Visit note: ducted thruster for small underwater vehicles

The customer builds small inspection ROVs and model boats and wants one ducted electric thruster for the whole range. They expect to take 20,000 a year. It is a cheap product, and price decides most orders.

What they need:
- 17 N of thrust forward and 16 N in reverse, standing still, at 16 V. The packs give 12 to 16 V, and the thruster is rated at 150 W.
- Full power for a whole battery, about 20 minutes, under water.
- Fresh and salt water down to 50 m, with sand and weed about. Owners will rinse it after use in the sea.
- No more than 110 mm long, 80 mm wide and 85 mm from the mounting face to the far side.
- No more than 240 g with its cable, because the boats trim badly with more.
- A 12 mm test finger must not reach the propeller from either end.
- An owner with ordinary hand tools must be able to get the propeller and whatever turns with it out for cleaning.

What it must fit:
- The hull has a recess 37 by 22 mm and 3 mm deep, its long side along the thrust. Four M3 screws come through its floor, 30 mm apart along and 15 mm across.
- The speed controller is already chosen and sits dry in the hull, 800 mm of cable away. It is a three-phase, two-way unit without sensor inputs. It can be set to limit the phase current to 12 A and to cut out after 3 s at that limit.

Our side: we mould plastics, machine metal and wind small motors in house. Regular suppliers cover castings, pressings, extrusions, sintered and headed parts, magnets, bearings, seals, cable, resins and coatings.

---

**What 17 N asks of the water**

A 61 mm propeller on a 31.7 mm hub sweeps about 2,100 mm². For 17 N the jet leaves at √(17 / (1000 × 0.0021)) = 2.8 m/s, which takes 17 × 2.8 / 2 = 24 W in an ideal duct. Small blades, a fat hub and guards will cost several times that, so I plan for about 80 W at the shaft.

A larger propeller would help. At the full 80 mm of width, though, the duct's radius is 40 mm, and with 7 mm of foot below it the height is 87 mm, over the limit of 85. I take a 70 mm duct and put the sole 42 mm from the axis, which gives 77 mm.

**Let the water in**

A dry motor housing at 50 m sees 5 bar. That is 350 N on the end of a 30 mm pod, and a seal on a turning shaft must hold it in sand. A magnetic coupling avoids the seal but adds a second set of magnets and a thin pressure wall.

I flood the motor instead. No wall carries pressure and the water cools the coils. In return, every conductor must be encased and every metal must stand sea water.

**Blades round the motor**

A propeller behind the motor would hang outside the bearings and take its torque through a thin shaft. With an outrunner, the propeller's hub can be a cup over the rotor. The blades then sit between the two bushes, and the rotor plate drives them directly through two pegs. At 0.22 N m, each peg takes 0.22 / (2 × 0.0085) = 13 N.

There are three blades of 39 mm pitch, with symmetric sections because reverse thrust is nearly as large as forward. At 5,200 rpm the pitch advances 3.4 m/s, a little above the jet's 2.8. The tip gap is about 0.7 mm.

**Torque, current and heat**

Nine teeth and twelve magnets suit a three-phase winding. Each tooth carries about 41 µWb through 2 × 15.05 mm of steel, or 1.4 T. Sixteen turns of 0.45 mm wire a tooth, in star, give 490 rpm/V, or 0.019 N m/A. At 9 A that is 0.17 N m, and the 12 A limit gives about 0.22 N m after losses. I estimate that 17 N needs 7.6 A, or 0.14 N m; this is still to be tested.

The winding has 0.42 Ω between lines. At 9 A it drops 3.8 V, which leaves voltage for about 6,000 rpm before other losses, against the 5,200 I count on.

The heat at 9 A is 9² × 0.42 = 34 W, which only water can carry off. A stall at 12 A puts 60 W into six coils of 0.9 g. If no heat leaves, they gain about 87 K in 3 s, so the cut-out is essential.

The stator has 0.3 mm of epoxy over its teeth, then 0.3 mm of water to the magnets. Holes in the propeller's hub and the rotor plate, notches in the motor's flange and drains in the carrier let water through.

**Thrust both ways on two bushes**

Stainless ball bearings pit in salt water. I use two flanged bushes of filled PPS, lubricated by the water, on a 2.97 mm shaft of stainless 316.

Forward thrust goes from a washer on the rotor plate into the rear bush's flange: 17 N on 29 mm² is 0.6 MPa, at about 1.4 m/s. Reverse thrust goes through the shaft's head and a collar into the front bush: 16 N on 16 mm² is 1.0 MPa, at about 1.3 m/s. A 9 mm collar would halve that pressure, but it couldn't pass between the motor's screw bosses for cleaning, so the collar is 6.4 mm across. End play is 0.15 mm.

The bushes sit in an aluminium 6061 tube with a flange, anodised. Both seats are reamed in one pass, so they line up.

**A rotor inside a guarded duct**

Between pod and duct there is a 16 mm gap, which lets a finger in. A 47 mm ring at each end splits it, and the widest opening left is 7.6 mm.

With both ends guarded, the duct must come apart. Splitting it lengthwise would run a seam through the bore and the foot. I split it across: the duct carries foot, rear guard and tail cone, and a carrier with pod, three struts and front guard slides in from the nose. Reverse thrust seats the carrier; forward thrust puts 17 / 3 = 5.7 N of shear on each of three rim screws.

**Three wires that must stay dry**

The winding leads pass through the motor's flange inside a stalk of the stator's own resin. The stalk stands in a socket of the carrier, and the cable lies in a trough above it. The cores are soldered into slotted sleeves, and the trough is filled with epoxy, which embeds 13 mm of jacket and 10 mm of stalk.

Outside the resin, carrier and nose cap squeeze the 6.5 mm jacket to 5.6 mm and take the pull. The cable is 950 mm long, with three cores of 0.75 mm².

**A foot that fits the recess**

The foot is 35.7 mm long and at most 21.4 mm wide. The hull's screw pattern then leaves only 0.84 mm of plastic outside the 4 mm insert holes. Thrust at 42 mm loads each pair of inserts with 17 × 42 / 30 = 24 N. Over-tightened hull screws are the greater risk, so pull-out force and a safe tightening torque must be found on moulded feet before release.

**Moulds, lathes and one die**

At 20,000 a year, duct, carrier, nose cap and propeller each earn a mould. PBT-GF30 hardly swells in water; nylon does. Cast aluminium with the same walls would add 32 cm³ × (2.7 − 1.53) = 37 g to the duct alone and break the mass limit.

Duct and carrier need draft along the axis. The duct also needs a slide for its foot, and cross holes that no slide forms are drilled in a jig. The motor base and rotor plate are turned and milled; the steel flux ring and the stainless collar are turned. The laminations come from a progressive die that also locks them together. The shaft is headed and ground. Bushes, magnets, inserts, screws and cable are bought.

**Putting it together, and cleaning it**

1. Coat and wind the stack, bond it on the motor base, cast the resin and press in the bushes.
2. Press the shaft into the rotor plate, then bond on the washer, flux ring and magnets, and balance the bell.
3. Slide the rotor in, set the collar over a feeler and lock its set screw.
4. Screw the motor into the carrier, solder the cable and fill the trough.
5. Fit propeller and nose cap, slide the unit into the duct and drive the rim screws.

For cleaning, the owner takes the thruster off the hull, because one rim screw sits in the foot, then takes out the three rim screws and draws the unit from the duct. A ball-end key through a slot in the pod backs the set screw out three turns, and the rotor slides out toward the tail. Three turns back in make the set screw flush with the collar, and tweezers take both out through the slot. Behind a mere key hole they would stay in the pod, where they can only be rinsed.

The slot is 6.8 mm wide at the 6.4 mm collar. It is open toward the tail, so the mould forms it without a slide, and the collar has 9.6 mm between motor flange and front guard to leave by. On the way back, a ring on the carrier's floor, open toward the slot, keeps the collar in line for the shaft.

**Against the visit note**

- Thrust of 17 N and 16 N: to be tested; the forward estimate is good to about 20 per cent.
- 12 to 16 V, 150 W: rated at 9 A, which is 144 W at 16 V. To be tested with the thrust.
- 20 minutes at full power: to be tested, as the coils run hard. A stall can add 87 K or more to their running temperature, as hot copper has more resistance; if the sum passes the 155 °C of the class F slot coating, the current limit must come down.
- 50 m, salt water, sand and weed: to be tested, above all the potted joint.
- Size: met, at 95.8 mm long, 70 mm wide and 77 mm high, against 110, 80 and 85.
- Mass: met, at about 210 g with 65 g of cable, against 240.
- Test finger: met, with 7.6 mm as the widest opening for the 12 mm finger, and the blades at least 9 mm behind it, out of reach of a tapered tip.
- Cleaning with hand tools: met for the propeller, magnets, shaft, collar and set screw, with a cross-head driver, a 1.3 mm ball-end key and tweezers, once the thruster is off the hull.
- Hull recess and screws: met, with 35.7 by 21.4 mm of foot in 37 by 22, 7 mm of height for 3 mm of depth, and inserts at 30 by 15.
- Cable and controller: met, with 950 mm of cable for 800 and three phases without sensors.
- Price: not costed; parts, tools and labour at 20,000 a year must be added up before release.

The weak spots come from my own choices, and all but the spare part stay open:
- The walls at the foot inserts are thinner than I would like. If they split in the torque trial, they need slimmer inserts.
- The potted stator cannot be changed alone, so the spare part is the whole drive unit.
- Run dry, the motor has neither cooling nor lubrication. The customer must say whether the vehicle can prevent it.
- Coarse sand can jam the 0.3 mm gap, and bush wear is unknown. The water inlets need a strainer, and the bush supplier must confirm 1.0 × 1.3 = 1.3 MPa·m/s.
- The collar's slot lets more sand and weed into the pod than a key hole would, so it needs a removable cover.
- After cleaning, the owner must set the end play by feel, as the front guard keeps a feeler from the collar. A shoulder on the shaft should set it instead.
- There is no anode, so rinsing matters. Stainless steel meets aluminium, and only paint guards the flux ring; a salt-water soak must show whether an anode has to be added.

design.py (build123d, millimetres) builds the pieces and their assembly, and ends with product, the parts list, where each made piece names the folder of its shop programs. Its other words: bodies: what moves as one, the first standing still; joins: how the copies of a body hold; joints: a tree, each at 0 in the pose drawn; cables: drawn only; order: each copy with the way it comes from, and how far; show: about six seconds of the product at work; stands: false if it is held, hung or bolted down; mounted: what a wall, door or bench holds; part_of: the larger machine; in_place: wound, tied or threaded where it sits; yearly: how many are made in a year; spec: the ratings, loads, sizes and flows of such a product; drives: what moves each axis. Part 1 of 2:

FILE: design.py
"""Ducted underwater thruster, 12 to 16 V, 150 W: a flooded outrunner that carries its propeller.

Pieces are drawn with Z along the propeller's axis (nose +, zero midway between the tips) and X toward the foot.
Angles round the axis are counted from the foot.
"""
import functools
import math

from build123d import *


LENGTH, HEIGHT = 95.8, 77
TIP = LENGTH / 2
DRAFT = 0.6
FIT = 0.15  # play a side between mouldings
RELIEF = 0.2  # under the carrier's tab and the cap's rim, so that ring and bosses seat first

# Duct
DUCT_REAR, DUCT_CROWN, RIM_R = -16.8, 17.8, 2
DUCT_FRONT = DUCT_CROWN + RIM_R
DUCT_REAR_D, DUCT_D = 68, 70
BORE_D = 62
OUTLET_EDGE_R = 0.6
REAR_PARTING = -16.1
REBATE_D, REBATE_FLOOR = 65.4, 14  # seat of the carrier's ring
TAB_ANGLE, TAB_W = -30, 5.4
ARMS = 3  # ribs, struts and rim screws
RIM_SCREW_Z, RIM_SCREW_HOLE, RIM_SCREW_SEAT, RIM_SPOT_D = 16.8, 2.3, 34.8, 4.2

# Tail cone and rear guard
TAIL_D, TAIL_SHOULDER, TAIL_MID, TAIL_BASE_D = 28.2, -24, (10.1, -35), 30.6
TAIL_FLARE, TAIL_FLARE_R = (15.1, -22.2), 1.5  # the cone swells to a band that carries the ribs
TAIL_MOUTH, SHELL_WALL = -15.2, 2
TAIL_WEB_T, TAIL_WEB_TOP = 1.2, -25
GUARD_D, GUARD_T = 47, 1.6
REAR_GUARD = (-19.6, -14.4)
RIB_T, RIB_ANGLE = 2.2, 60
VANE_BLENDS = [(14.6, 0.6), (15.6, 0.15), (16.4, 0), (21.3, 0), (22.1, 0.35), (23.3, 0.35), (24.1, 0)]  # radius, swell a side
RIB_ROOT, RIB_END = (13.7, -22, -15.3), (32.4, -16.7, -10)  # radius, trailing edge, leading edge

# Foot: four M3 inserts at 30 x 15
SOLE = HEIGHT - DUCT_D / 2
FOOT_FRONT, FOOT_W, FOOT_CORNER_R, FOOT_BLEND_R = 18.9, 21, 2.5, 3
FOOT_MID = (DUCT_REAR + FOOT_FRONT) / 2
FOOT_WALL, FOOT_BOSS_R = 1.8, 4.6
MOUNT_ALONG, MOUNT_ACROSS = 30, 15
INSERT_D, INSERT_L, INSERT_HOLE_L = 4, 5, 7  # lengths

# Carrier: pod, struts and front guard
POD_D, SEAM_D, SEAM = 30, 29.6, 29.3
POD_REAR, POD_BORE, FLOOR, FLOOR_T = 13, 25.3, 22.5, 2
FLOOR_TOP = FLOOR + FLOOR_T
LIP_T, LIP_H = 0.9, 1.6
LIP_TOP = SEAM + LIP_H
POD_HOLE_L = 6  # for the inserts
SKIRT_D, SKIRT_END = 28, 11  # a second lip reaches into the propeller's hub, against sand and line
RING_BORE, RING_FRONT = 62.2, 20.1
RING_D = REBATE_D - 2 * FIT
FRONT_GUARD = (14.8, 21)
STRUT_T, STRUT_FLARE = 2.4, 2  # at the pod the leading edge swells so many times as far as the flanks
STRUT_ROOT, STRUT_END = (13.4, 14, 22.6), (31.9, 14.3, 19.6)  # radius, trailing edge, leading edge
STRUT_BOSS_D, STRUT_BOSS_FROM, STRUT_BOSS_TO, PILOT_D, PILOT_FROM = 4.4, 24.6, 32, 1.6, 26  # the bosses end inside the ring
POST_ROOT_D, POST_TIP_D, POST_IN, POST_AT = 3.2, 2.6, 2, 8.5  # clocks the motor
POD_BOSS_D, BASE_BOSS_D, TIE_T = 7, 5, 2.4
DRAIN_D, DRAINS = 1.4, (17.8, 13.4)
CAGE_BORE, CAGE_T, CAGE_H = 7.4, 1.4, 1.7  # keeps the collar in line while the rotor goes in; open toward the slot
EXIT_W, EXIT_ANGLE, EXIT_TOP = 7, 90, FLOOR - 0.4  # a slot, open toward the tail, that floods the pod, lets a ball-end key in over the guard and the collar out

# Nose cap
NOSE_MID = (9.8, 40)
NOSE_SCREW_AT, NOSE_SCREW_SEAT, NOSE_RECESS_D, NOSE_SCREW_HOLE = 10, 34, 6, 3.4
NOSE_BOSS_D = 8.2

# Cable and splices: the joints and two diameters of jacket are potted in a trough of the carrier
CABLE_D, CABLE_HOLE, CABLE_Z = 6.5, 6.6, 28.8
GRIP_D, GRIP_FROM, GRIP_TO = 5.6, 12, 13.2  # ribs of carrier and cap, which the nose screws draw into the jacket
DAM_D, BED_W = 6.3, 9  # the trough's wall closes on the jacket; the bed under the clamp
CORE_D, CORE_PITCH, JACKET_END = 1.7, 1.9, -3.3
LEAD_D, LEAD_AT, LEAD_PITCH = 1.1, -7.8, 2.7  # the ends of the winding wire, in glass sleeving
STALK_W, STALK_TOP = 3.2, 26.5  # the stator's resin takes the leads through the base and holds the sleeves apart
SLEEVE_D, SLEEVE_L, SLEEVE_TOP, SLEEVE_SLOT = 1.8, 7, 30, 1.1  # upright, with a slot that the core drops into
SLEEVE_FROM = SLEEVE_TOP - SLEEVE_L
SOCKET_W, TROUGH_WALL, TROUGH_TOP, RESIN_LEVEL = 3.8, 1.15, 33.6, 33.3  # the socket leads the trough down round the stalk

# Motor base and bushes (flanged, 3 x 4.5 x 5, in H7 seats)
BUSH_BORE, BUSH_D, BUSH_L, BUSH_FLANGE_D, BUSH_FLANGE_T = 3, 4.5, 5, 7.5, 0.75
BUSH_OVER, SEAT_D = 0.05, BUSH_D + 0.02  # they are sold oversize; anodising closes the seat to H7
FLANGE_D, FLANGE_T, FLANGE_FACE = 24.6, 4.5, 16.5
FLANGE_SEAT_D = FLANGE_D + 0.2  # the pod centres it
SHOULDER_D, SHOULDER_L = 9.6, 2.8
TUBE_D, TUBE_FLAT, TUBE_OVER = 8, 3.6, 2.15
BASE_SCREWS = (11.6, 16.4)
POST_HOLE_D, POST_HOLE_L = 3, 2.6
NOTCH_D, NOTCH_AT, NOTCH_ANGLES = 4, 13.5, (0, 90, 270)  # let the cooling water past the flange, outside the resin
M25, M25_HOLE = 2.5, 2.9
EDGE = 0.3  # lead-in chamfer of turned pieces

# Stator: nine teeth, 16 turns of 0.45 wire on each, in star; 41 microwebers a tooth give 490 rpm/V
TEETH, LAMINATIONS, LAMINATION_T = 9, 43, 0.35
STACK_L = LAMINATIONS * LAMINATION_T
STACK_FRONT = FLANGE_FACE - FLANGE_T - SHOULDER_L
STACK_REAR = STACK_FRONT - STACK_L
STACK_MID = STACK_REAR + STACK_L / 2
STATOR_D, YOKE_D, TOOTH_W, SHOE_FROM, SLOT_MOUTH, SLOT_CORNER_R = 21.4, 10.6, 2, 9.8, 1.8, 0.2
LOCKS, LOCK_D, LOCK_H, LOCK_AT, LOCK_TIGHT = 3, 0.8, 0.15, 4.8, 0.01  # half-sheared pegs, by which the die stacks the sheets
BOND = 0.03  # glue line
COAT = 0.15  # epoxy powder in the slots and on the ends of the teeth
COIL_ROOT, COIL_TIP = (5.5, 0.6), (SHOE_FROM - COAT, 2.1)  # distance from the axis, build of the wire: room for 18 turns, and 0.5 between coils
RESIN_SKIN = 0.3  # over the tips of the teeth; no iron is wet
WIRE_D, LINK_RADII, STAR_RADIUS = 0.45, (6.4, 7, 7.6), 7  # links from coil to coil, one radius for each phase
TUBE_END = STACK_REAR - TUBE_OVER
BASE_L = FLANGE_FACE - TUBE_END

# Rotor
MAGNETS, MAGNET_T, MAGNET_W, MAGNET_L = 12, 1.3, 5, 15
BELL_D, BELL_BORE, BELL_OVER = 28, 25.4, 1
SPIGOT_D = BELL_BORE - 0.15  # room for the ring's coats and a glue line, over the magnets too
COMB_BORE, COMB_H, COMB_GAP = SPIGOT_D - 2 * MAGNET_T, 3, MAGNET_W + 0.1  # the plate's rim seats and spaces the magnets, and takes their torque
END_PLAY = 0.15
WASHER_BORE, WASHER_D, WASHER_T = 3.2, 7, 0.5
PLATE_T, PLATE_RIM, PLATE_HUB_D, PLATE_HUB_L = 3.4, 0.8, 7.5, 3
PLATE_FACE = TUBE_END - BUSH_FLANGE_T - END_PLAY - WASHER_T
PLATE_BACK = PLATE_FACE - PLATE_T
COMB_FLOOR = STACK_REAR - PLATE_BACK
PLATE_HOLES_AT, VENT_D = 8.5, 4
PROP_SCREW_ANGLES, PEG_ANGLES, VENT_ANGLES = (0, 180), (60, 240), (120, 300)
FLUX_RING_L = COMB_FLOOR + MAGNET_L + BELL_OVER - PLATE_RIM
SHAFT_D, SHAFT_SEAT_D, SHAFT_HOLE = 2.97, 3.03, 3.01  # in the bushes, in the plate, the plate's hole as reamed before anodising
SHAFT_L, SHAFT_FLAT, SHAFT_FLAT_L = 38.7, 0.2, 3.2  # the flat is so deep that the set screw ends flush with the collar
SHAFT_HEAD_D, SHAFT_HEAD_H = 5, 1
SHAFT_SEAT_TO = SHAFT_HEAD_H + PLATE_HUB_L + PLATE_T
SHAFT_FROM = PLATE_FACE - SHAFT_SEAT_TO
COLLAR_D, COLLAR_L, COLLAR_BORE = 6.4, 4.5, 3  # passes between the carrier's bosses
COLLAR_FROM = FLANGE_FACE + BUSH_FLANGE_T
SET_SCREW_L, SET_SCREW_Z = 3, COLLAR_FROM + COLLAR_L / 2
SHAFT_FLAT_AT = SET_SCREW_Z - SHAFT_FROM

# Propeller: right-handed, with symmetric sections for equal thrust both ways; about 17 N at 5200 rpm and 16 V
PROP_D, PROP_PITCH, BLADES, BLADE_Z, BLADE_EDGE_R = 61, 39, 3, 4, 0.4
BLADE_SECTIONS = [(11, 16, 3), (16, 18.5, 2.4), (21, 21, 1.9), (26, 23, 1.5), (31, 22, 1.3)]  # radius, chord, thickness
HUB_D, HUB_DRAFT, HUB_FLOOR_T, HUB_RIM = 31.7, 1, 1.6, 12.2
HUB_BACK = PLATE_BACK - HUB_FLOOR_T
CUP_D = BELL_D + 0.35  # over the coated ring
DOME_D, DOME_BORE, DOME_DEPTH = 11, PLATE_HUB_D + 0.5, PLATE_HUB_L + SHAFT_HEAD_H + 0.4  # over the plate's hub and the shaft's head
DOME_END = HUB_BACK - DOME_DEPTH
HUB_RELIEF_D = 30.7  # at the rim, under the blades, where the draft runs the other way

ROLL = 50
PLACE = Pos(0, 0, DUCT_D / 2) * Rot(-ROLL, 0, 0) * Rot(0, 90, 0)

ON_BASE = (Align.CENTER, Align.CENTER, Align.MIN)
ON_TOP = (Align.CENTER, Align.CENTER, Align.MAX)
PHASES = (-1, 0, 1)


def lean(height, angle=DRAFT):
    """How far a drafted wall leans over its height."""
    return height * math.tan(math.radians(angle))


def polar(radius, angle):
    return radius * math.cos(math.radians(angle)), radius * math.sin(math.radians(angle))


def corners(sketch, *points):
    """The corners of a sketch that lie nearest to these points."""
    return [sketch.vertices().sort_by_distance((*p, 0))[0] for p in points]


def vane_section(radius, rear, front, thickness, parting):
    """Section of a rib or strut: thickest at the parting line, with drafted flanks and round edges."""
    half = thickness / 2
    with BuildSketch(Plane.YZ.offset(radius)) as section:
        with BuildLine():
            for edge in (rear, front):
                reach = edge - parting
                nose = half - lean(abs(reach), 3) - 0.05
                flank_end = edge - math.copysign(min(0.9 * nose, 0.7 * abs(reach)), reach)
                Line((-half, parting), (-nose, flank_end))
                ThreePointArc((-nose, flank_end), (0, edge), (nose, flank_end))
                Line((nose, flank_end), (half, parting))
        make_face()
    return section.sketch


def make_vane(root, end, thickness, parting, flare=0):
    """A rib or strut along +x, which swells where it blends into the pod and the guard ring."""
    sections = []
    for radius, swell in [(root[0], VANE_BLENDS[0][1]), *VANE_BLENDS, (end[0], 0)]:
        share = (radius - root[0]) / (end[0] - root[0])
        rear, front = (a + share * (b - a) for a, b in zip(root[1:], end[1:]))
        front += flare * swell * (radius < VANE_BLENDS[2][0])
        sections.append(vane_section(radius, rear, front, thickness + 2 * swell, parting))
    with BuildPart() as vane:
        loft(sections, ruled=True)
    return vane.part


def make_guard_ring(rear, front, parting):
    outer, inner = GUARD_D / 2, GUARD_D / 2 - GUARD_T
    back, ahead = lean(parting - rear, 2), lean(front - parting, 2)
    with BuildPart() as ring:
        with BuildSketch(Plane.XZ) as section:
            Polygon((inner + back, rear), (outer - back, rear), (outer, parting), (outer - ahead, front), (inner + ahead, front), (inner, parting), align=None)
            ends = section.vertices().group_by(Axis.Y)
            fillet(ends[0] + ends[-1], 0.4)
        revolve(axis=Axis.Z)
    return ring.part


def duct_radius(z):
    return (DUCT_REAR_D + (DUCT_D - DUCT_REAR_D) * (z - DUCT_REAR) / (DUCT_CROWN - DUCT_REAR)) / 2


def rim_arc():
    """Three points of the rounded inlet rim."""
    centre = DUCT_D / 2 - RIM_R
    return [(centre + dr, DUCT_CROWN + dz) for dr, dz in (polar(RIM_R, a) for a in (0, 45, 90))]


@functools.cache
def make_barrel():
    bore, rebate, rear = BORE_D / 2, REBATE_D / 2, DUCT_REAR_D / 2
    mouth = rebate + lean(DUCT_FRONT - REBATE_FLOOR)
    with BuildPart() as barrel:
        with BuildSketch(Plane.XZ) as section:
            with BuildLine():
                ThreePointArc(*rim_arc())
                Polyline(rim_arc()[-1], (mouth + 0.2, DUCT_FRONT), (mouth, DUCT_FRONT - 0.4), (rebate, REBATE_FLOOR),
                         (bore + lean(REBATE_FLOOR - REAR_PARTING), REBATE_FLOOR), (bore, REAR_PARTING), (bore + 0.3, DUCT_REAR), (rear, DUCT_REAR), rim_arc()[0])
            make_face()
            fillet(corners(section, (rear, DUCT_REAR)), OUTLET_EDGE_R)
        revolve(axis=Axis.Z)
    return barrel.part


SOLE_PLANE = Plane(origin=(SOLE, 0, FOOT_MID), x_dir=(0, 0, 1), z_dir=(1, 0, 0))
FOOT_L = FOOT_FRONT - DUCT_REAR
FOOT_REACH = FOOT_W / 2 + 0.8 * FOOT_BLEND_R  # the blend ends within this of the middle


def make_foot():
    """The solid foot with its blend into the duct; it widens toward the nose, for draft."""
    sunk, past, taper = 0.08, 6, lean(FOOT_L / 2)
    with BuildPart() as foot:
        with Locations((0, 0, DUCT_REAR - past)):
            Cone(duct_radius(DUCT_REAR - past) - sunk, duct_radius(FOOT_FRONT + past) - sunk, FOOT_L + 2 * past, align=ON_BASE)
        with BuildSketch(SOLE_PLANE) as plan:
            Polygon(*[(end * FOOT_L / 2, side * (FOOT_W / 2 + end * taper)) for end, side in ((-1, -1), (1, -1), (1, 1), (-1, 1))], align=None)
            fillet(plan.vertices(), FOOT_CORNER_R)
        extrude(amount=BORE_D / 2 - SOLE - 1)
        fillet(foot.edges(Select.NEW), FOOT_BLEND_R)
        with Locations((SOLE, 0, FOOT_MID)):
            Box(SOLE, 2 * FOOT_REACH, FOOT_L + 0.04, mode=Mode.INTERSECT)
        Cylinder(REBATE_D / 2 + 0.4, LENGTH, mode=Mode.SUBTRACT)
    return foot.part


@functools.cache
def make_foot_hollow():
    """The pocket, which is open toward the nose for the third rim screw, and the holes of the inserts."""
    with BuildPart() as hollow:
        with BuildSketch(SOLE_PLANE) as plan:
            with Locations((FOOT_WALL, 0)):
                Rectangle(FOOT_L, FOOT_W - 2 * FOOT_WALL)
            for end in (-1, 1):
                for side in (-1, 1):
                    with Locations((end * (MOUNT_ALONG / 2 + FOOT_BOSS_R), side * (MOUNT_ACROSS / 2 + FOOT_BOSS_R))):
                        RectangleRounded(4 * FOOT_BOSS_R, 4 * FOOT_BOSS_R, FOOT_BOSS_R, mode=Mode.SUBTRACT)
        extrude(amount=BORE_D / 2 - SOLE, taper=DRAFT)
        with Locations((0, 0, DUCT_REAR)):
            Cone(DUCT_REAR_D / 2 + 0.1, duct_radius(DUCT_FRONT + 2) + 0.1, DUCT_FRONT + 2 - DUCT_REAR, align=ON_BASE, mode=Mode.SUBTRACT)
        with Locations(SOLE_PLANE), GridLocations(MOUNT_ALONG, MOUNT_ACROSS, 2, 2):
            Cylinder(INSERT_D / 2, INSERT_HOLE_L, align=ON_TOP)
    return hollow.part


def radial(angle, radius, z=RIM_SCREW_Z):
    """A place at that radius, whose Z points outward."""
    return Rot(0, 0, angle) * Pos(radius, 0, z) * Rot(0, 90, 0)


ARM_ANGLES = [k * 360 / ARMS for k in range(ARMS)]


def make_tail_cone():
    outer, inner = TAIL_D / 2, TAIL_D / 2 - SHELL_WALL
    widest = TAIL_BASE_D / 2
    with BuildPart() as cone:
        with BuildSketch(Plane.XZ) as section:
            with BuildLine():
                Spline((0, -TIP), TAIL_MID, (outer, TAIL_SHOULDER))
                Polyline((outer, TAIL_SHOULDER), TAIL_FLARE, (widest, REAR_PARTING), (widest - 0.1, TAIL_MOUTH), (widest - SHELL_WALL, TAIL_MOUTH), (inner, TAIL_SHOULDER))
                Spline((inner, TAIL_SHOULDER), (TAIL_MID[0] - 1.15 * SHELL_WALL, TAIL_MID[1]), (0, 1.5 * SHELL_WALL - TIP))
                Line((0, 1.5 * SHELL_WALL - TIP), (0, -TIP))
            make_face()
            fillet(corners(section, TAIL_FLARE), TAIL_FLARE_R)
        revolve(axis=Axis.Z)
    with BuildPart() as webs:
        with BuildSketch(Plane.XY.offset(TAIL_WEB_TOP)):
            with PolarLocations(0, ARMS, RIB_ANGLE):
                Rectangle(outer, TAIL_WEB_T, align=(Align.MIN, Align.CENTER))
        extrude(amount=-TIP - TAIL_WEB_TOP, taper=-DRAFT)
        with BuildSketch(Plane.XZ):
            with BuildLine():
                Spline((0, 1.5 - TIP), (TAIL_MID[0] - 1.2, TAIL_MID[1]), (outer - 1, TAIL_SHOULDER))
                Polyline((outer - 1, TAIL_SHOULDER), (0, TAIL_MID[1]), (0, 1.5 - TIP))
            make_face()
        revolve(axis=Axis.Z, mode=Mode.INTERSECT)
        add(cone.part)
    return webs.part


def make_tab_notch():
    with BuildPart() as notch:
        with BuildSketch(Plane.YZ.rotated((0, 0, TAB_ANGLE))), Locations((0, DUCT_CROWN - RELIEF)):
            Trapezoid(TAB_W + 2 * FIT, 3, 93, align=(Align.CENTER, Align.MIN))
        extrude(amount=DUCT_D)
    return notch.part


@functools.cache
def make_duct(drilled=True):
    barrel, foot, hollow, tail, notch = make_barrel(), make_foot(), make_foot_hollow(), make_tail_cone(), make_tab_notch()
    ring, rib = make_guard_ring(*REAR_GUARD, REAR_PARTING), make_vane(RIB_ROOT, RIB_END, RIB_T, REAR_PARTING)
    with BuildPart() as duct:
        add([barrel, foot])
        add(hollow, mode=Mode.SUBTRACT)
        with PolarLocations(0, ARMS, RIB_ANGLE):
            add(rib)
        add([ring, tail])
        with Locations(*[radial(a, RIM_SCREW_SEAT) for a in ARM_ANGLES]):
            Cylinder(RIM_SPOT_D / 2, 1, align=ON_BASE, mode=Mode.SUBTRACT)
        with Locations(*[radial(a, RIM_SCREW_SEAT) for a in (ARM_ANGLES if drilled else ARM_ANGLES[:1])]):
            Cylinder(RIM_SCREW_HOLE / 2, 3, align=ON_TOP, mode=Mode.SUBTRACT)
        add(notch, mode=Mode.SUBTRACT)
    return duct.part


def cable_notch(d, x):
    """The cable's bed at x, open toward the nose, with a lead-in."""
    half, mouth, top = d / 2, CABLE_HOLE / 2 + 0.2, TROUGH_TOP + 0.5
    with BuildSketch(Plane.YZ.offset(x)) as notch:
        with BuildLine():
            ThreePointArc((-half, CABLE_Z), (0, CABLE_Z - half), (half, CABLE_Z))
            Polyline((half, CABLE_Z), (mouth, top), (-mouth, top), (-half, CABLE_Z))
        make_face()
    return notch.sketch


def lead_slot(width, z):
    """A slot round the three leads."""
    with BuildSketch(Plane.XY.offset(z)) as slot, Locations((LEAD_AT, 0)):
        SlotCenterToCenter(2 * LEAD_PITCH, width, rotation=90)
    return slot.sketch


def trough_plan(wall=0):
    """The trough on the carrier's floor; its rear corners are the ends of the socket."""
    width = SOCKET_W + 2 * wall
    with BuildSketch(Plane.XY.offset(FLOOR_TOP)) as plan:
        RectangleRounded(width - 2 * LEAD_AT, width + 2 * LEAD_PITCH, width / 2)
    return plan.sketch


def make_trough_room(top):
    """The inside of trough and socket, up to that level."""
    plan, socket = trough_plan(), lead_slot(SOCKET_W, FLOOR_TOP)
    with BuildPart() as room:
        extrude(plan, amount=top - FLOOR_TOP, taper=-DRAFT)
        extrude(socket, amount=FLANGE_FACE - FLOOR_TOP, taper=DRAFT)
    return room.part


@functools.cache
def make_carrier(drilled=True):
    pod, bore, seat, parting = POD_D / 2, POD_BORE / 2, FLANGE_SEAT_D / 2, RIM_SCREW_Z
    ring_in, ring_out = RING_BORE / 2, RING_D / 2
    guard, strut = make_guard_ring(*FRONT_GUARD, parting), make_vane(STRUT_ROOT, STRUT_END, STRUT_T, parting, STRUT_FLARE)
    trough, socket, room = trough_plan(TROUGH_WALL), lead_slot(SOCKET_W + 2 * TROUGH_WALL - 0.3, FLANGE_FACE), make_trough_room(TROUGH_TOP)
    steps = [(DAM_D, 0, GRIP_FROM), (GRIP_D, GRIP_FROM, GRIP_TO), (CABLE_HOLE, GRIP_TO, pod)]
    notches = [(cable_notch(d, start), end - start) for d, start, end in steps]
    with BuildPart() as tab:
        with BuildSketch(Plane.XZ):
            with BuildLine():
                ThreePointArc(*rim_arc())
                Polyline(rim_arc()[-1], (ring_out - 0.7, DUCT_FRONT), (ring_out - 0.7, DUCT_CROWN), rim_arc()[0])
            make_face()
        revolve(axis=Axis.Z)
        with BuildSketch(Plane.YZ.rotated((0, 0, TAB_ANGLE))):
            with Locations((0, DUCT_CROWN)):
                Trapezoid(TAB_W, 3, 89, align=(Align.CENTER, Align.MIN))
        extrude(amount=DUCT_D, mode=Mode.INTERSECT)
    with BuildPart() as inside:  # bosses, trough, socket and cage
        with BuildSketch(Plane.XY.offset(FLANGE_FACE)):
            for x in (-BASE_SCREWS[0] / 2, BASE_SCREWS[0] / 2):
                for y in (-BASE_SCREWS[1] / 2, BASE_SCREWS[1] / 2):
                    SlotCenterPoint((1.3 * x, 1.3 * y), (x, y), BASE_BOSS_D)
        extrude(amount=FLOOR + 0.5 - FLANGE_FACE, taper=-DRAFT)
        extrude(socket, amount=FLOOR + 0.5 - FLANGE_FACE, taper=-DRAFT)
        with BuildSketch(Plane.XY.offset(FLANGE_FACE + RELIEF)), Locations(((LEAD_AT - BASE_SCREWS[0] / 2) / 2, 0)):
            Rectangle(TIE_T, BASE_SCREWS[1])
        extrude(amount=FLOOR - FLANGE_FACE, taper=-DRAFT)
        with BuildSketch(Plane.XZ):
            cage = CAGE_BORE / 2
            Polygon((cage, FLOOR + 0.2), (cage + 0.05, FLOOR - CAGE_H), (cage + CAGE_T, FLOOR - CAGE_H), (cage + CAGE_T + 0.05, FLOOR + 0.2), align=None)
        revolve(axis=Axis.Z)
        with BuildSketch(Plane.XY.offset(LIP_TOP)):
            for y in (-NOSE_SCREW_AT, NOSE_SCREW_AT):
                SlotCenterPoint((0, 1.3 * y), (0, y), POD_BOSS_D - 0.2)
        extrude(amount=FLOOR_TOP - 0.5 - LIP_TOP, taper=-DRAFT)
        extrude(trough, amount=TROUGH_TOP - FLOOR_TOP, taper=DRAFT)
        with BuildSketch(Plane.XY.offset(CABLE_Z + 1)):
            Rectangle(TIE_T, 2 * NOSE_SCREW_AT)
            with Locations((GRIP_FROM, 0)):
                Rectangle(SOCKET_W, BED_W)
        extrude(amount=FLOOR_TOP - 1.5 - CABLE_Z, taper=-DRAFT)
        Cylinder(bore + LIP_T / 2, LENGTH, mode=Mode.INTERSECT)
    with BuildPart() as carrier:
        with BuildSketch(Plane.XZ) as section:
            Polygon((0, FLOOR), (seat - lean(FLOOR - FLANGE_FACE), FLOOR), (seat + lean(FLANGE_FACE - SKIRT_END - 0.4), SKIRT_END + 0.4), (seat + 0.25, SKIRT_END),
                    (SKIRT_D / 2 - lean(POD_REAR - SKIRT_END), SKIRT_END), (SKIRT_D / 2, POD_REAR), (pod - 0.1, POD_REAR), (pod, parting), (SEAM_D / 2, SEAM - RELIEF),
                    (bore + LIP_T, SEAM - RELIEF), (bore + LIP_T - 0.1, LIP_TOP), (bore, LIP_TOP), (bore - lean(LIP_TOP - FLOOR_TOP), FLOOR_TOP), (0, FLOOR_TOP), align=None)
            fillet(corners(section, (seat, FLOOR), (bore, FLOOR_TOP)), 0.3)
        revolve(axis=Axis.Z)
        with BuildSketch(Plane.XZ) as section:
            Polygon((ring_in + 0.05, REBATE_FLOOR), (ring_out - 0.4, REBATE_FLOOR), (ring_out - 0.03, REBATE_FLOOR + 0.7), (ring_out, DUCT_CROWN),
                    (ring_out - 0.05, RING_FRONT), (ring_in + 0.1, RING_FRONT), (ring_in, parting), align=None)
            fillet(section.vertices().group_by(Axis.Y)[-1], 0.55)
        revolve(axis=Axis.Z)
        with PolarLocations(0, ARMS):
            add(strut)
        add([guard, tab.part, inside.part])
        with Locations(*[radial(a, STRUT_BOSS_FROM) for a in ARM_ANGLES]):
            Cylinder(STRUT_BOSS_D / 2, STRUT_BOSS_TO - STRUT_BOSS_FROM, align=ON_BASE)
        with Locations((POST_AT, 0, FLOOR)):
            Cone(POST_TIP_D / 2, POST_ROOT_D / 2, FLOOR - FLANGE_FACE + POST_IN, align=ON_TOP)
        add(room, mode=Mode.SUBTRACT)
        for notch, length in notches:
            extrude(notch, amount=length, dir=(1, 0, 0), mode=Mode.SUBTRACT)
        if drilled:
            with Locations(*[radial(a, PILOT_FROM) for a in ARM_ANGLES]):
                Cylinder(PILOT_D / 2, DUCT_D / 2 - PILOT_FROM, align=ON_BASE, mode=Mode.SUBTRACT)
                Cone(0, PILOT_D / 2, 0.3 * PILOT_D, align=ON_TOP, mode=Mode.SUBTRACT)
        with BuildSketch(Plane.XY.offset(SKIRT_END - 0.5)), PolarLocations(0, 1, EXIT_ANGLE):
            Rectangle(POD_D / 2 + 0.5, EXIT_W, align=(Align.MIN, Align.CENTER))
        extrude(amount=EXIT_TOP - SKIRT_END + 0.5, taper=DRAFT, mode=Mode.SUBTRACT)
        with Locations((0, 0, FLOOR_TOP)):
            with GridLocations(*BASE_SCREWS, 2, 2):
                Cone(M25_HOLE / 2 + lean(FLOOR_TOP - FLANGE_FACE), M25_HOLE / 2, FLOOR_TOP - FLANGE_FACE, align=ON_TOP, mode=Mode.SUBTRACT)
            with GridLocations(*DRAINS, 2, 2):
                Cylinder(DRAIN_D / 2, FLOOR_T, align=ON_TOP, mode=Mode.SUBTRACT)
        with Locations((0, 0, LIP_TOP)), GridLocations(0, 2 * NOSE_SCREW_AT, 1, 2):
            Cylinder(INSERT_D / 2, POD_HOLE_L, align=ON_TOP, mode=Mode.SUBTRACT)
    return carrier.part


@functools.cache
def make_nose_cap():
    outer, inner, skirt = SEAM_D / 2, POD_BORE / 2, POD_BORE / 2 + LIP_T + FIT
    with BuildPart() as skin:
        with BuildSketch(Plane.XZ):
            with BuildLine():
                Spline((outer, SEAM), NOSE_MID, (0, TIP))
                Polyline((0, TIP), (0, SEAM), (outer, SEAM))
            make_face()
        revolve(axis=Axis.Z)
    with BuildPart() as room:
        with BuildSketch(Plane.XZ):
            with BuildLine():
                Spline((inner, LIP_TOP), (NOSE_MID[0] - 1.3 * SHELL_WALL, NOSE_MID[1]), (0, TIP - 1.25 * SHELL_WALL))
                Polyline((0, TIP - 1.25 * SHELL_WALL), (0, SEAM), (skirt, SEAM), (skirt - 0.1, LIP_TOP), (inner, LIP_TOP))
            make_face()
        revolve(axis=Axis.Z)
        with BuildSketch(Plane.XY.offset(LIP_TOP)):
            for y in (-NOSE_SCREW_AT, NOSE_SCREW_AT):
                SlotCenterPoint((0, 1.3 * y), (0, y), NOSE_BOSS_D)
        extrude(amount=TIP - LIP_TOP, taper=-DRAFT, mode=Mode.SUBTRACT)
    with BuildPart() as cap:
        add(skin.part)
        add(room.part, mode=Mode.SUBTRACT)
        with Locations((0, 0, NOSE_SCREW_SEAT)), GridLocations(0, 2 * NOSE_SCREW_AT, 1, 2):
            Cylinder(NOSE_SCREW_HOLE / 2, NOSE_SCREW_SEAT - LIP_TOP, align=ON_TOP, mode=Mode.SUBTRACT)
            Cone(NOSE_RECESS_D / 2, NOSE_RECESS_D / 2 + lean(TIP - NOSE_SCREW_SEAT), TIP - NOSE_SCREW_SEAT, align=ON_BASE, mode=Mode.SUBTRACT)
        with Locations(radial(0, GRIP_TO, CABLE_Z)):
            Cylinder(GRIP_D / 2, GRIP_TO, align=ON_TOP, mode=Mode.SUBTRACT)
            Cylinder(CABLE_HOLE / 2, POD_D, align=ON_BASE, mode=Mode.SUBTRACT)
    return cap.part


def blade_plane(radius):
    """The plane of a blade's section; its x runs along the chord, at the pitch angle."""
    return Plane(origin=(radius, 0, BLADE_Z), x_dir=(0, 2 * math.pi * radius, PROP_PITCH), z_dir=(1, 0, 0))


def make_blade():
    with BuildPart() as blade:
        for radius, chord, thickness in BLADE_SECTIONS:
            flank, r = chord / 2 - BLADE_EDGE_R, BLADE_EDGE_R
            with BuildSketch(blade_plane(radius)):
                with BuildLine():
                    for way in (1, -1):
                        ThreePointArc((-way * flank, way * r), (0, way * thickness / 2), (way * flank, way * r))
                        ThreePointArc((way * flank, r), (way * (flank + 0.8 * r), 0), (way * flank, -r))
                make_face()
        loft()
        Cylinder(PROP_D / 2, LENGTH, mode=Mode.INTERSECT)
    return blade.part


@functools.cache
def make_blade_lee():
    """The room between a blade's chords and the nose."""
    with BuildPart() as lee:
        for radius, chord, _ in BLADE_SECTIONS:
            ends = [blade_plane(radius).from_local_coords((way * (chord / 2 + 0.6), 0, 0)) for way in (-1, 1)]
            tops = [(p.Y + math.copysign(lean(HUB_RIM + 1 - p.Z, 3), p.Y), HUB_RIM + 1) for p in ends]
            with BuildSketch(Plane.YZ.offset(radius)):
                Polygon(*[(p.Y, p.Z) for p in ends], *tops[::-1], align=None)
        loft()
    return lee.part


@functools.cache
def make_propeller():
    blade, lee, length, cup = make_blade(), make_blade_lee(), HUB_RIM - HUB_BACK, CUP_D / 2
    with BuildPart() as relief:
        with PolarLocations(0, BLADES):
            add(lee)
        with Locations((0, 0, HUB_BACK)):
            Cone(HUB_RELIEF_D / 2 + lean(length, HUB_DRAFT), HUB_RELIEF_D / 2 - lean(2, HUB_DRAFT), length + 2, align=ON_BASE, mode=Mode.SUBTRACT)
    with BuildPart() as propeller:
        with Locations((0, 0, HUB_BACK)):
            Cone(HUB_D / 2 - lean(length, HUB_DRAFT), HUB_D / 2, length, align=ON_BASE)
        fillet(propeller.edges().filter_by(GeomType.CIRCLE).sort_by(Axis.Z)[0], 0.8)
        with Locations((0, 0, DOME_END)):
            Cone(DOME_D / 2 - lean(DOME_DEPTH, HUB_DRAFT), DOME_D / 2, DOME_DEPTH, align=ON_BASE)
        fillet(propeller.edges().filter_by(GeomType.CIRCLE).sort_by(Axis.Z)[0], 0.8)
        add(relief.part, mode=Mode.SUBTRACT)
        with PolarLocations(0, BLADES):
            add(blade)
        with Locations((0, 0, PLATE_BACK)):
            Cone(DOME_BORE / 2 - lean(DOME_DEPTH, HUB_DRAFT), DOME_BORE / 2, DOME_DEPTH, align=ON_TOP, mode=Mode.SUBTRACT)
            Cone(cup, cup + lean(HUB_RIM - PLATE_BACK), HUB_RIM - PLATE_BACK, align=ON_BASE, mode=Mode.SUBTRACT)
            with Locations(*[polar(PLATE_HOLES_AT, a) for a in PEG_ANGLES]):
                Cone(VENT_D / 2 - FIT, VENT_D / 2 - 2 * FIT, 2, align=ON_BASE)
            for angles, d in ((PROP_SCREW_ANGLES, M25_HOLE), (VENT_ANGLES, VENT_D)):
                with Locations(*[polar(PLATE_HOLES_AT, a) for a in angles]):
                    Cylinder(d / 2, HUB_FLOOR_T, align=ON_TOP, mode=Mode.SUBTRACT)
    return propeller.part


def make_motor_base():
    """Flange and bearing tube, from the tube's end at z = 0."""
    bore, flange = SEAT_D / 2, BASE_L - FLANGE_T
    step, slot = flange - SHOULDER_L, lead_slot(STALK_W, BASE_L)
    with BuildPart() as base:
        with BuildSketch(Plane.XZ) as section:
            Polygon((bore, 0), (TUBE_D / 2, 0), (TUBE_D / 2, step), (SHOULDER_D / 2, step), (SHOULDER_D / 2, flange), (FLANGE_D / 2, flange), (FLANGE_D / 2, BASE_L),
                    (bore, BASE_L), align=None)
            chamfer(corners(section, (bore, 0), (TUBE_D / 2, 0), (FLANGE_D / 2, flange), (FLANGE_D / 2, BASE_L), (bore, BASE_L)), EDGE)
        revolve(axis=Axis.Z)
        with Locations((TUBE_FLAT, 0, 0)):
            Box(TUBE_D, TUBE_D, step, align=(Align.MIN, Align.CENTER, Align.MIN), mode=Mode.SUBTRACT)
        with Locations((0, 0, BASE_L)):
            with GridLocations(*BASE_SCREWS, 2, 2):
                Hole(M25 / 2, FLANGE_T)
            with Locations(*[polar(NOTCH_AT, a) for a in NOTCH_ANGLES]):
                Hole(NOTCH_D / 2, FLANGE_T)
            with Locations((POST_AT, 0)):
                Hole(POST_HOLE_D / 2, POST_HOLE_L)
        extrude(slot, amount=-FLANGE_T, mode=Mode.SUBTRACT)
    return base.part


FIRST_TOOTH = 180  # three neighbouring teeth lie under the three leads


def slot_outline(coat=0):
    """One slot between two teeth, about the x axis, bare or inside its coat; its mouth runs out past the rim."""
    half_pitch, mouth = math.radians(180 / TEETH), SLOT_MOUTH / 2 - coat
    along, across = math.cos(half_pitch), math.sin(half_pitch)
    on_tooth = lambda u, v: (u * along + v * across, u * across - v * along)
    flank, shoe = TOOTH_W / 2 + coat, SHOE_FROM - coat
    root = math.sqrt((YOKE_D / 2 + coat) ** 2 - flank ** 2)
    side = [on_tooth(root, flank), on_tooth(shoe, flank), on_tooth(shoe, (shoe * across - mouth) / along), (STATOR_D / 2 + 0.4, mouth)]
    return [(x, -y) for x, y in side] + side[::-1]


def stator_bore():
    """The tube with its flat, and a glue line round it."""
    with BuildSketch() as bore:
        Circle(TUBE_D / 2 + BOND)
        with Locations((TUBE_FLAT + BOND, 0)):
            Rectangle(TUBE_D, TUBE_D, align=(Align.MIN, Align.CENTER), mode=Mode.SUBTRACT)
    return bore.sketch


@functools.cache
def lamination_sketch():
    bore = stator_bore()
    with BuildSketch() as slot:
        Polygon(*slot_outline(), align=None)
        fillet([slot.vertices().sort_by_distance((*slot_outline()[k], 0))[0] for k in (0, 1, -2, -1)], SLOT_CORNER_R)
    with BuildSketch() as sheet:
        Circle(STATOR_D / 2)
        add(bore, mode=Mode.SUBTRACT)
        with PolarLocations(0, TEETH, FIRST_TOOTH + 180 / TEETH):
            add(slot.sketch, mode=Mode.SUBTRACT)
    return sheet.sketch


def make_lamination():
    """Its pegs point to the tail, and go into the pits of the next sheet."""
    sheet = lamination_sketch()
    with BuildPart() as lamination:
        extrude(sheet, amount=LAMINATION_T)
        with PolarLocations(LOCK_AT, LOCKS, FIRST_TOOTH):
            Cylinder(LOCK_D / 2, LOCK_H, align=ON_TOP)
            with Locations((0, 0, LAMINATION_T)):
                Cylinder((LOCK_D - LOCK_TIGHT) / 2, LOCK_H, align=ON_TOP, mode=Mode.SUBTRACT)
    return lamination.part


@functools.cache
def make_coated_stack():
    """The room that stack and coat take, about the middle of the stack. The mandrel masks the ends of the yoke, and the tips of the teeth are wiped."""
    with BuildPart() as stack:
        with BuildSketch():
            Circle(STATOR_D / 2)
            with PolarLocations(0, TEETH, FIRST_TOOTH + 180 / TEETH):
                Polygon(*slot_outline(COAT), align=None, mode=Mode.SUBTRACT)
        extrude(amount=STACK_L / 2 + COAT, both=True)
        with Locations((0, 0, STACK_L / 2), (0, 0, -STACK_L / 2 - COAT)):
            Cylinder(YOKE_D / 2 - 0.08, COAT, align=ON_BASE, mode=Mode.SUBTRACT)
    return stack.part


def make_slot_insulation():
    """Epoxy powder, fused on the stack before winding; it rounds the edges that the wire crosses."""
    coated, sheet, coil = make_coated_stack(), lamination_sketch(), make_coil()
    with BuildPart() as coat:
        add(coated)
        extrude(sheet, amount=STACK_L / 2, both=True, mode=Mode.SUBTRACT)
        Cylinder(SHOULDER_D / 2, LENGTH, mode=Mode.SUBTRACT)
        with PolarLocations(0, TEETH, FIRST_TOOTH):
            add(coil, mode=Mode.SUBTRACT)
    return coat.part


@functools.cache
def make_coil():
    """The turns on the coated tooth along +x, about the middle of the stack."""
    width, length = TOOTH_W + 2 * COAT, STACK_L + 2 * COAT
    with BuildPart() as coil:
        for distance, build in (COIL_ROOT, COIL_TIP):
            with BuildSketch(Plane.YZ.offset(distance)):
                RectangleRounded(width + 2 * build, length + 2 * build, build + COAT)
        loft(ruled=True)
        with BuildSketch(Plane.YZ):
            RectangleRounded(width, length, COAT)
        extrude(amount=STATOR_D, mode=Mode.SUBTRACT)
    return coil.part


def links():
    """Radius, height above the stack's middle, first angle and sweep of each phase's links and of the star point."""
    def height(radius):
        share = (radius - COIL_ROOT[0]) / (COIL_TIP[0] - COIL_ROOT[0])
        return STACK_L / 2 + COAT + COIL_ROOT[1] + share * (COIL_TIP[1] - COIL_ROOT[1]) + WIRE_D / 2
    pitch = 360 / TEETH
    series = [(radius, -height(radius), FIRST_TOOTH + k * pitch, 6 * pitch) for k, radius in zip(PHASES, LINK_RADII)]
    return series + [(STAR_RADIUS, height(STAR_RADIUS), FIRST_TOOTH + 5 * pitch, 2 * pitch)]


def make_stalk(zero=0):
    """The stator's resin above the flange, for a piece whose origin lies at that height."""
    foot = lead_slot(STALK_W, FLANGE_FACE - zero)
    with BuildPart() as stalk:
        extrude(foot, amount=STALK_TOP - FLANGE_FACE, taper=DRAFT)
    return stalk.part


def make_stator_resin():
    """Epoxy round stack, coils and leads, about the middle of the stack. It is cast against the flange, fills its slot and runs on as the stalk."""
    coated, bore, coil, length = make_coated_stack(), stator_bore(), make_coil(), STACK_L + 2 * SHOULDER_L
    slot, stalk = lead_slot(STALK_W, length / 2), make_stalk(STACK_MID)
    with BuildPart() as resin:
        Cylinder(STATOR_D / 2 + RESIN_SKIN, length)
        fillet(resin.edges().filter_by(GeomType.CIRCLE).sort_by(Axis.Z)[0], 0.8)
        extrude(slot, amount=FLANGE_T)
        add(stalk)
        Cylinder(SHOULDER_D / 2, length, align=ON_BASE, mode=Mode.SUBTRACT)
        extrude(bore, amount=-length, mode=Mode.SUBTRACT)
        with Locations((0, 0, TUBE_END - STACK_MID)):
            Cylinder(BUSH_FLANGE_D / 2 + 0.5, length, align=ON_TOP, mode=Mode.SUBTRACT)
        add(coated, mode=Mode.SUBTRACT)
        with Locations((0, 0, -STACK_L / 2)), PolarLocations(LOCK_AT, LOCKS, FIRST_TOOTH):
            Cylinder(LOCK_D / 2, LOCK_H, align=ON_TOP, mode=Mode.SUBTRACT)
        with PolarLocations(0, TEETH, FIRST_TOOTH):
            add(coil, mode=Mode.SUBTRACT)
        with Locations(*[(LEAD_AT, k * LEAD_PITCH, SLEEVE_FROM - STACK_MID) for k in PHASES]):
            Cylinder(SLEEVE_D / 2, SLEEVE_L, align=ON_BASE, mode=Mode.SUBTRACT)
            Cylinder(LEAD_D / 2 + 0.05, SLEEVE_FROM - STACK_FRONT - 2 * COAT, align=ON_TOP, mode=Mode.SUBTRACT)
        for radius, height, start, angle in links():
            with BuildSketch(Plane.XZ.rotated((0, 0, start))), Locations((radius, height)):
                Rectangle(WIRE_D + 0.05, WIRE_D + 0.1)
            revolve(axis=Axis.Z, revolution_arc=angle, mode=Mode.SUBTRACT)
    return resin.part


def make_splice_resin():
    """Epoxy in the carrier's trough, round stalk, sleeves, cores and the end of the jacket."""
    room, stalk = make_trough_room(RESIN_LEVEL), make_stalk()
    with BuildPart() as resin:
        add(room)
        add(stalk, mode=Mode.SUBTRACT)
        with Locations(radial(0, JACKET_END, CABLE_Z)):
            Cylinder(CABLE_D / 2 + BOND, POD_D, align=ON_BASE, mode=Mode.SUBTRACT)
        for k in PHASES:
            with Locations((LEAD_AT, k * LEAD_PITCH, SLEEVE_FROM)):
                Cylinder(SLEEVE_D / 2, SLEEVE_L, align=ON_BASE, mode=Mode.SUBTRACT)
            for x, pitch in ((LEAD_AT + 0.4, LEAD_PITCH), (JACKET_END, CORE_PITCH)):
                with BuildSketch(Plane.YZ.offset(x)), Locations((k * pitch, CABLE_Z)):
                    Circle(CORE_D / 2 + BOND)
            loft(mode=Mode.SUBTRACT)
    return resin.part


def make_rotor_plate():
    """From its back at z = 0. The hub holds the shaft over two diameters; the rim is a comb for the magnets."""
    hole, hub, spigot, comb, top = SHAFT_HOLE / 2, PLATE_HUB_D / 2, SPIGOT_D / 2, COMB_BORE / 2, COMB_FLOOR + COMB_H
    with BuildPart() as plate:
        with BuildSketch(Plane.XZ) as section:
            Polygon((hole, -PLATE_HUB_L), (hub, -PLATE_HUB_L), (hub, 0), (BELL_D / 2, 0), (BELL_D / 2, PLATE_RIM), (spigot, PLATE_RIM), (spigot, top), (comb, top),
                    (comb, PLATE_T), (hole, PLATE_T), align=None)
            chamfer(corners(section, (hole, -PLATE_HUB_L), (hub, -PLATE_HUB_L), (BELL_D / 2, 0), (spigot, top)), EDGE)
        revolve(axis=Axis.Z)
        for angles, d in ((PROP_SCREW_ANGLES, M25), (PEG_ANGLES + VENT_ANGLES, VENT_D)):
            with Locations(*[polar(PLATE_HOLES_AT, a) for a in angles]):
                Hole(d / 2)
        with Locations((0, 0, COMB_FLOOR)), PolarLocations(comb, MAGNETS):
            Box(3 * MAGNET_T, COMB_GAP, COMB_H, align=ON_BASE, mode=Mode.SUBTRACT)
    return plate.part


def make_flux_ring():
    with BuildPart() as ring:
        Cylinder(BELL_D / 2, FLUX_RING_L, align=ON_BASE)
        Hole(BELL_BORE / 2)
        chamfer(ring.edges().filter_by(GeomType.CIRCLE).group_by(Axis.Z)[0].sort_by(SortBy.RADIUS)[0], EDGE)
    return ring.part


def make_magnet():
    """An arc with parallel sides, about +x; its corners are chamfered."""
    with BuildPart() as magnet:
        Cylinder(SPIGOT_D / 2, MAGNET_L, align=ON_BASE)
        Hole(COMB_BORE / 2)
        with BuildSketch(Plane.YZ) as face:
            Rectangle(MAGNET_W, MAGNET_L, align=(Align.CENTER, Align.MIN))
            chamfer(face.vertices(), EDGE)
        extrude(amount=SPIGOT_D, mode=Mode.INTERSECT)
    return magnet.part


def make_shaft():
    """From the top of its head at z = 0. Head and collar carry reverse thrust; the set screw can't leave its flat."""
    head, seat, journal = SHAFT_HEAD_D / 2, SHAFT_SEAT_D / 2, SHAFT_D / 2
    with BuildPart() as shaft:
        with BuildSketch(Plane.XZ) as section:
            Polygon((0, 0), (head, 0), (head, SHAFT_HEAD_H), (seat, SHAFT_HEAD_H), (seat, SHAFT_SEAT_TO), (journal, SHAFT_SEAT_TO), (journal, SHAFT_L), (0, SHAFT_L), align=None)
            fillet(corners(section, (head, 0)), EDGE)
            chamfer(corners(section, (journal, SHAFT_L)), EDGE)
        revolve(axis=Axis.Z)
        with Locations((SHAFT_FLAT, 0, SHAFT_FLAT_AT)):
            Box(SHAFT_D, SHAFT_D, SHAFT_FLAT_L, align=(Align.MIN, Align.CENTER, Align.CENTER), mode=Mode.SUBTRACT)
    return shaft.part


def make_collar():
    with BuildPart() as collar:
        Cylinder(COLLAR_D / 2, COLLAR_L, align=ON_BASE)
        Hole(COLLAR_BORE / 2)
        rims = collar.edges().filter_by(GeomType.CIRCLE).group_by(SortBy.RADIUS)
        chamfer([*rims[-1], rims[0].sort_by(Axis.Z)[0]], EDGE)
        with Locations(radial(0, 0, COLLAR_L / 2)):
            Cylinder(M25 / 2, COLLAR_D, align=ON_BASE, mode=Mode.SUBTRACT)
    return collar.part


def make_washer():
    with BuildPart() as washer:
        Cylinder(WASHER_D / 2, WASHER_T, align=ON_BASE)
        Hole(WASHER_BORE / 2)
    return washer.part


def make_sleeve():
    """Standing on z = 0: the lead is soldered in from below, the core into the slot."""
    with BuildPart() as sleeve:
        Cylinder(SLEEVE_D / 2, SLEEVE_L, align=ON_BASE)
        Hole(LEAD_D / 2 + 0.05)
        with Locations((0, 0, CABLE_Z - SLEEVE_SLOT / 2 - SLEEVE_FROM)):
            Box(2 * SLEEVE_D, SLEEVE_SLOT, SLEEVE_L, align=ON_BASE, mode=Mode.SUBTRACT)
    return sleeve.part


def make_bush():
    """Its flange lies on z = 0."""
    with BuildPart() as bush:
        with Locations((0, 0, BUSH_FLANGE_T)):
            Cylinder((BUSH_D + BUSH_OVER) / 2, BUSH_L, align=ON_TOP)
            chamfer(bush.edges().filter_by(GeomType.CIRCLE).sort_by(Axis.Z)[0], EDGE)
            Cylinder(BUSH_FLANGE_D / 2, BUSH_FLANGE_T, align=ON_TOP)
            Hole(BUSH_BORE / 2)
        chamfer(bush.edges().filter_by(GeomType.CIRCLE).group_by(Axis.Z)[-1].sort_by(SortBy.RADIUS)[0], 0.3 * BUSH_FLANGE_T)
    return bush.part


def make_insert():
    with BuildPart() as insert:
        Cylinder(INSERT_D / 2, INSERT_L, align=ON_TOP)
        Hole(1.5)
    return insert.part


def make_socket_screw(d, length, key, head=None):
    """ISO 4762 with head = (diameter, height); ISO 4026 without."""
    top = head[1] if head else 0
    with BuildPart() as screw:
        Cylinder(d / 2, length, align=ON_TOP)
        chamfer(screw.edges().sort_by(Axis.Z)[0], 0.12 * d)
        if head:
            Cylinder(head[0] / 2, top, align=ON_BASE)
            chamfer(screw.edges().sort_by(Axis.Z)[-1], 0.08 * d)
        with BuildSketch(Plane.XY.offset(top)):
            RegularPolygon(key / 2, 6, major_radius=False)
        extrude(amount=-0.5 * d, mode=Mode.SUBTRACT)
    return screw.part


def make_pan_screw(d, length, head_d, head_h, point):
    """Pan head with a cross recess; point is the length of the tip's taper."""
    with BuildPart() as screw:
        with BuildSketch(Plane.XZ) as section:
            Polygon((0, -length), (max(d / 2 - point, 0.2), -length), (d / 2, point - length), (d / 2, 0), (head_d / 2, 0), (head_d / 2, head_h), (0, head_h), align=None)
            fillet(corners(section, (head_d / 2, head_h)), 0.55 * head_h)
        revolve(axis=Axis.Z)
        with BuildSketch(Plane.XY.offset(head_h)):
            for angle in (0, 90):
                Rectangle(0.55 * head_d, 0.14 * head_d, rotation=angle)
        extrude(amount=-0.7 * head_h, mode=Mode.SUBTRACT)
    return screw.part


def at(x, y, z):
    """A point of the thruster, in the product's frame."""
    return list((PLACE * Pos(x, y, z)).position)


def way(x, y, z):
    """A direction of the thruster, in the product's frame."""
    return [round(a - b, 6) for a, b in zip(at(x, y, z), at(0, 0, 0))]


def copies(name, count):
    return [f"{name}-{k + 1}" for k in range(count)]

if __name__ == "__main__":
    lamination, coil, magnet = make_lamination(), make_coil(), make_magnet()
    bush, insert, sleeve = make_bush(), make_insert(), make_sleeve()
    rim_screw, propeller_screw = make_pan_screw(2, 8, 3.8, 1.66, 1.6), make_pan_screw(M25, 5, 5, 2.1, 0.3)
    nose_screw, base_screw = make_socket_screw(3, 8, 2.5, (5.5, 3)), make_socket_screw(M25, 12, 2, (4.5, 2.5))
    station = lambda z: PLACE * Pos(0, 0, z)
    stack_middle, key_side = station(STACK_MID), Rot(0, 0, EXIT_ANGLE)
    assembly = Compound(children=[
        PLACE * make_duct(),  # Duct-1
        PLACE * make_carrier(),  # Carrier-1
        PLACE * make_nose_cap(),  # Nose cap-1
        PLACE * make_propeller(),  # Propeller-1
        station(TUBE_END) * make_motor_base(),  # Motor base-1
        *[station(STACK_REAR + k * LAMINATION_T) * lamination for k in reversed(range(LAMINATIONS))],  # Stator lamination
        stack_middle * make_slot_insulation(),  # Slot insulation-1
        *[stack_middle * place * coil for place in PolarLocations(0, TEETH, FIRST_TOOTH)],  # Stator coil
        stack_middle * make_stator_resin(),  # Stator resin-1
        *[seat * bush for seat in (station(TUBE_END) * Rot(180, 0, 0), station(FLANGE_FACE))],  # Bearing bush
        station(PLATE_BACK) * make_rotor_plate(),  # Rotor plate-1
        station(PLATE_BACK + PLATE_RIM) * make_flux_ring(),  # Flux ring-1
        *[station(STACK_REAR) * place * magnet for place in PolarLocations(0, MAGNETS)],  # Rotor magnet
        station(SHAFT_FROM) * key_side * make_shaft(),  # Shaft-1
        station(PLATE_FACE) * make_washer(),  # Thrust washer-1
        station(COLLAR_FROM) * key_side * make_collar(),  # Collar-1
        PLACE * radial(EXIT_ANGLE, SHAFT_FLAT + SET_SCREW_L, SET_SCREW_Z) * make_socket_screw(M25, SET_SCREW_L, 1.3),  # Set screw-1
        *[PLACE * Pos(LEAD_AT, k * LEAD_PITCH, SLEEVE_FROM) * sleeve for k in PHASES],  # Splice sleeve
        PLACE * make_splice_resin(),  # Splice resin-1
        *[PLACE * SOLE_PLANE.location * place * insert for place in GridLocations(MOUNT_ALONG, MOUNT_ACROSS, 2, 2)],  # Foot insert
        *[station(LIP_TOP) * place * insert for place in GridLocations(0, 2 * NOSE_SCREW_AT, 1, 2)],  # Pod insert
        *[PLACE * radial(a, RIM_SCREW_SEAT) * rim_screw for a in ARM_ANGLES],  # Rim screw
        *[station(NOSE_SCREW_SEAT) * place * nose_screw for place in GridLocations(0, 2 * NOSE_SCREW_AT, 1, 2)],  # Nose screw
        *[station(FLOOR_TOP) * place * base_screw for place in GridLocations(*BASE_SCREWS, 2, 2)],  # Base screw
        *[station(HUB_BACK) * Pos(polar(PLATE_HOLES_AT, a)) * Rot(180, 0, 0) * propeller_screw for a in PROP_SCREW_ANGLES],  # Propeller screw
    ])

NOSEWARD, TAILWARD, FOOTWARD = way(0, 0, 1), way(0, 0, -1), way(1, 0, 0)
STACK, COILS, POLES, SLEEVES = copies("Stator lamination", LAMINATIONS), copies("Stator coil", TEETH), copies("Rotor magnet", MAGNETS), copies("Splice sleeve", 3)
BUSHES, BASE_SCREW_SET, PROP_SCREW_SET = copies("Bearing bush", 2), copies("Base screw", 4), copies("Propeller screw", 2)
MIDDLE_SHEET = STACK[LAMINATIONS // 2]
MOULDED = {"material": "PBT-GF30", "finish": "#2c2b31 plastic"}
STAINLESS = {"material": "stainless steel 316", "finish": "stainless steel"}
MASS, CABLE_MASS = 210, 65
PHASE_COLOURS = ("red plastic", "yellow plastic", "blue plastic")
CABLE_BEND = ([24.2, -37, 7.8], [-0.2, -0.88, -0.42])
CABLE_ON_FLOOR = [((17.2, -61), -22), ((12, -75), -23), ((6.2, -88), -25), ((-0.2, -101), -28), ((-34, -165), -28)]  # place, heading from -y
HANK_R, HANK_TURNS, TAILS_L = 39, 3, 25


def heading(angle):
    return [math.sin(math.radians(angle)), -math.cos(math.radians(angle)), 0]


def jacket_way():
    """Points and directions of the cable, from the trough to the end of its jacket."""
    points = [(at(radius, 0, CABLE_Z), FOOTWARD) for radius in (JACKET_END, GRIP_FROM, POD_D / 2 + 1)] + [CABLE_BEND]
    points += [([x, y, CABLE_D / 2], heading(angle)) for (x, y), angle in CABLE_ON_FLOOR]
    (x, y), angle = CABLE_ON_FLOOR[-1]
    for k in range(1, 8 * HANK_TURNS + 1):
        (x0, y0), (x1, y1) = polar(-HANK_R, angle), polar(-HANK_R, angle + 45 * k)
        points.append(([x - x0 + x1, y - y0 + y1, CABLE_D / 2 + CABLE_HOLE * k / 8], heading(angle + 45 * k)))
    return points


def tail_way(k):
    """One stripped core, at the end that goes to the speed controller."""
    end, ahead = (Vector(v) for v in jacket_way()[-1])
    aside = Vector(0, 0, 1).cross(ahead) * k
    return [(list(end + aside * CORE_PITCH), list(ahead)), (list(end + ahead * TAILS_L + aside * 3 * CORE_PITCH), list(ahead))]


def core_way(k):
    """One core, from the jacket to its sleeve."""
    ahead = way(*Vector(LEAD_AT - JACKET_END, k * (LEAD_PITCH - CORE_PITCH), 0).normalized())
    return [(at(x, k * pitch, CABLE_Z), ahead) for x, pitch in ((JACKET_END, CORE_PITCH), (LEAD_AT + SLEEVE_D / 2, LEAD_PITCH))]


def lead_way(k):
    """One lead, from its sleeve down the stalk to its first coil."""
    return [(at(LEAD_AT, k * LEAD_PITCH, z), TAILWARD) for z in (SLEEVE_FROM + 2, STACK_FRONT + 0.6)]


def link_way(radius, height, start, angle):
    turns = [start + 20 * k for k in range(round(angle / 20) + 1)]
    return [(at(*polar(radius, a), STACK_MID + height), way(*polar(1, a + 90), 0)) for a in turns]


def cable(d, finish, points):
    return {"d": d, "finish": finish, "through": [["housing", point, direction] for point, direction in points]}


product = {
    "name": "Ducted underwater thruster, 12 to 16 V, 150 W",
    "yearly": 20000,
    "part_of": "ROV or model boat",
    "stands": False,
    "mounted": ["Duct-1"],
    "pieces": {
        "Duct": {"folder": "duct", **MOULDED},
        "Carrier": {"folder": "carrier", **MOULDED},
        "Nose cap": {"folder": "nose_cap", **MOULDED},
        "Propeller": {"folder": "propeller", **MOULDED},
        "Motor base": {"folder": "motor_base", "material": "aluminium 6061-T6", "finish": "aluminium"},
        "Stator lamination": {"folder": "stator_lamination", "material": "electrical steel M270-35A", "finish": "steel"},
        "Rotor plate": {"folder": "rotor_plate", "material": "aluminium 6061-T6", "finish": "aluminium"},
        "Flux ring": {"folder": "flux_ring", "material": "mild steel S235", "finish": "black paint"},
        "Shaft": {"folder": "shaft", **STAINLESS},
        "Collar": {"folder": "collar", **STAINLESS},
        "Slot insulation": {"bought": "epoxy resin powder for stator slots, class F", "material": "epoxy", "finish": "#3f8a5c plastic", "grams": 0.5},
        "Stator coil": {"bought": "enamelled copper winding wire 0.45 mm, class H, 16 turns", "material": "copper", "finish": "copper", "grams": 0.9},
        "Stator resin": {"bought": "epoxy potting resin", "material": "epoxy", "finish": "#2f5d46 plastic", "grams": 2.7},
        "Splice resin": {"bought": "epoxy potting resin for cable joints", "material": "epoxy", "finish": "#2f5d46 plastic", "grams": 1.3},
        "Rotor magnet": {"bought": "neodymium arc magnet N42SH 15 x 5 x 1.3, epoxy coated", "material": "neodymium", "finish": "dark grey paint", "grams": 0.73},
        "Bearing bush": {"bought": "flanged plain bush 3 x 4.5 x 5, flange 7.5, plastic, underwater grade", "material": "filled PPS with solid lubricant", "finish": "dark grey plastic", "grams": 0.11},
        "Thrust washer": {"bought": "ISO7089 M3", **STAINLESS},
        "Splice sleeve": {"bought": "tinned copper solder sleeve, slotted, 0.75 mm2, 12 A", "material": "copper", "finish": "tin", "grams": 0.08},
        "Foot insert": {"bought": "INSERT M3x5", "finish": "brass"},
        "Pod insert": {"bought": "INSERT M3x5", "finish": "brass"},
        "Rim screw": {"bought": "TAPPING 2x8", **STAINLESS},
        "Nose screw": {"bought": "ISO4762 M3x8", **STAINLESS},
        "Base screw": {"bought": "ISO4762 M2.5x12", **STAINLESS},
        "Propeller screw": {"bought": "ISO7045 M2.5x5", **STAINLESS},
        "Set screw": {"bought": "ISO4026 M2.5x3", **STAINLESS},
    },
    "bodies": {
        "housing": ["Duct-1"],
        "rotor": ["Propeller-1", "Rotor plate-1", "Flux ring-1", "Shaft-1", "Thrust washer-1", "Collar-1", "Set screw-1", *POLES, *PROP_SCREW_SET],
    },
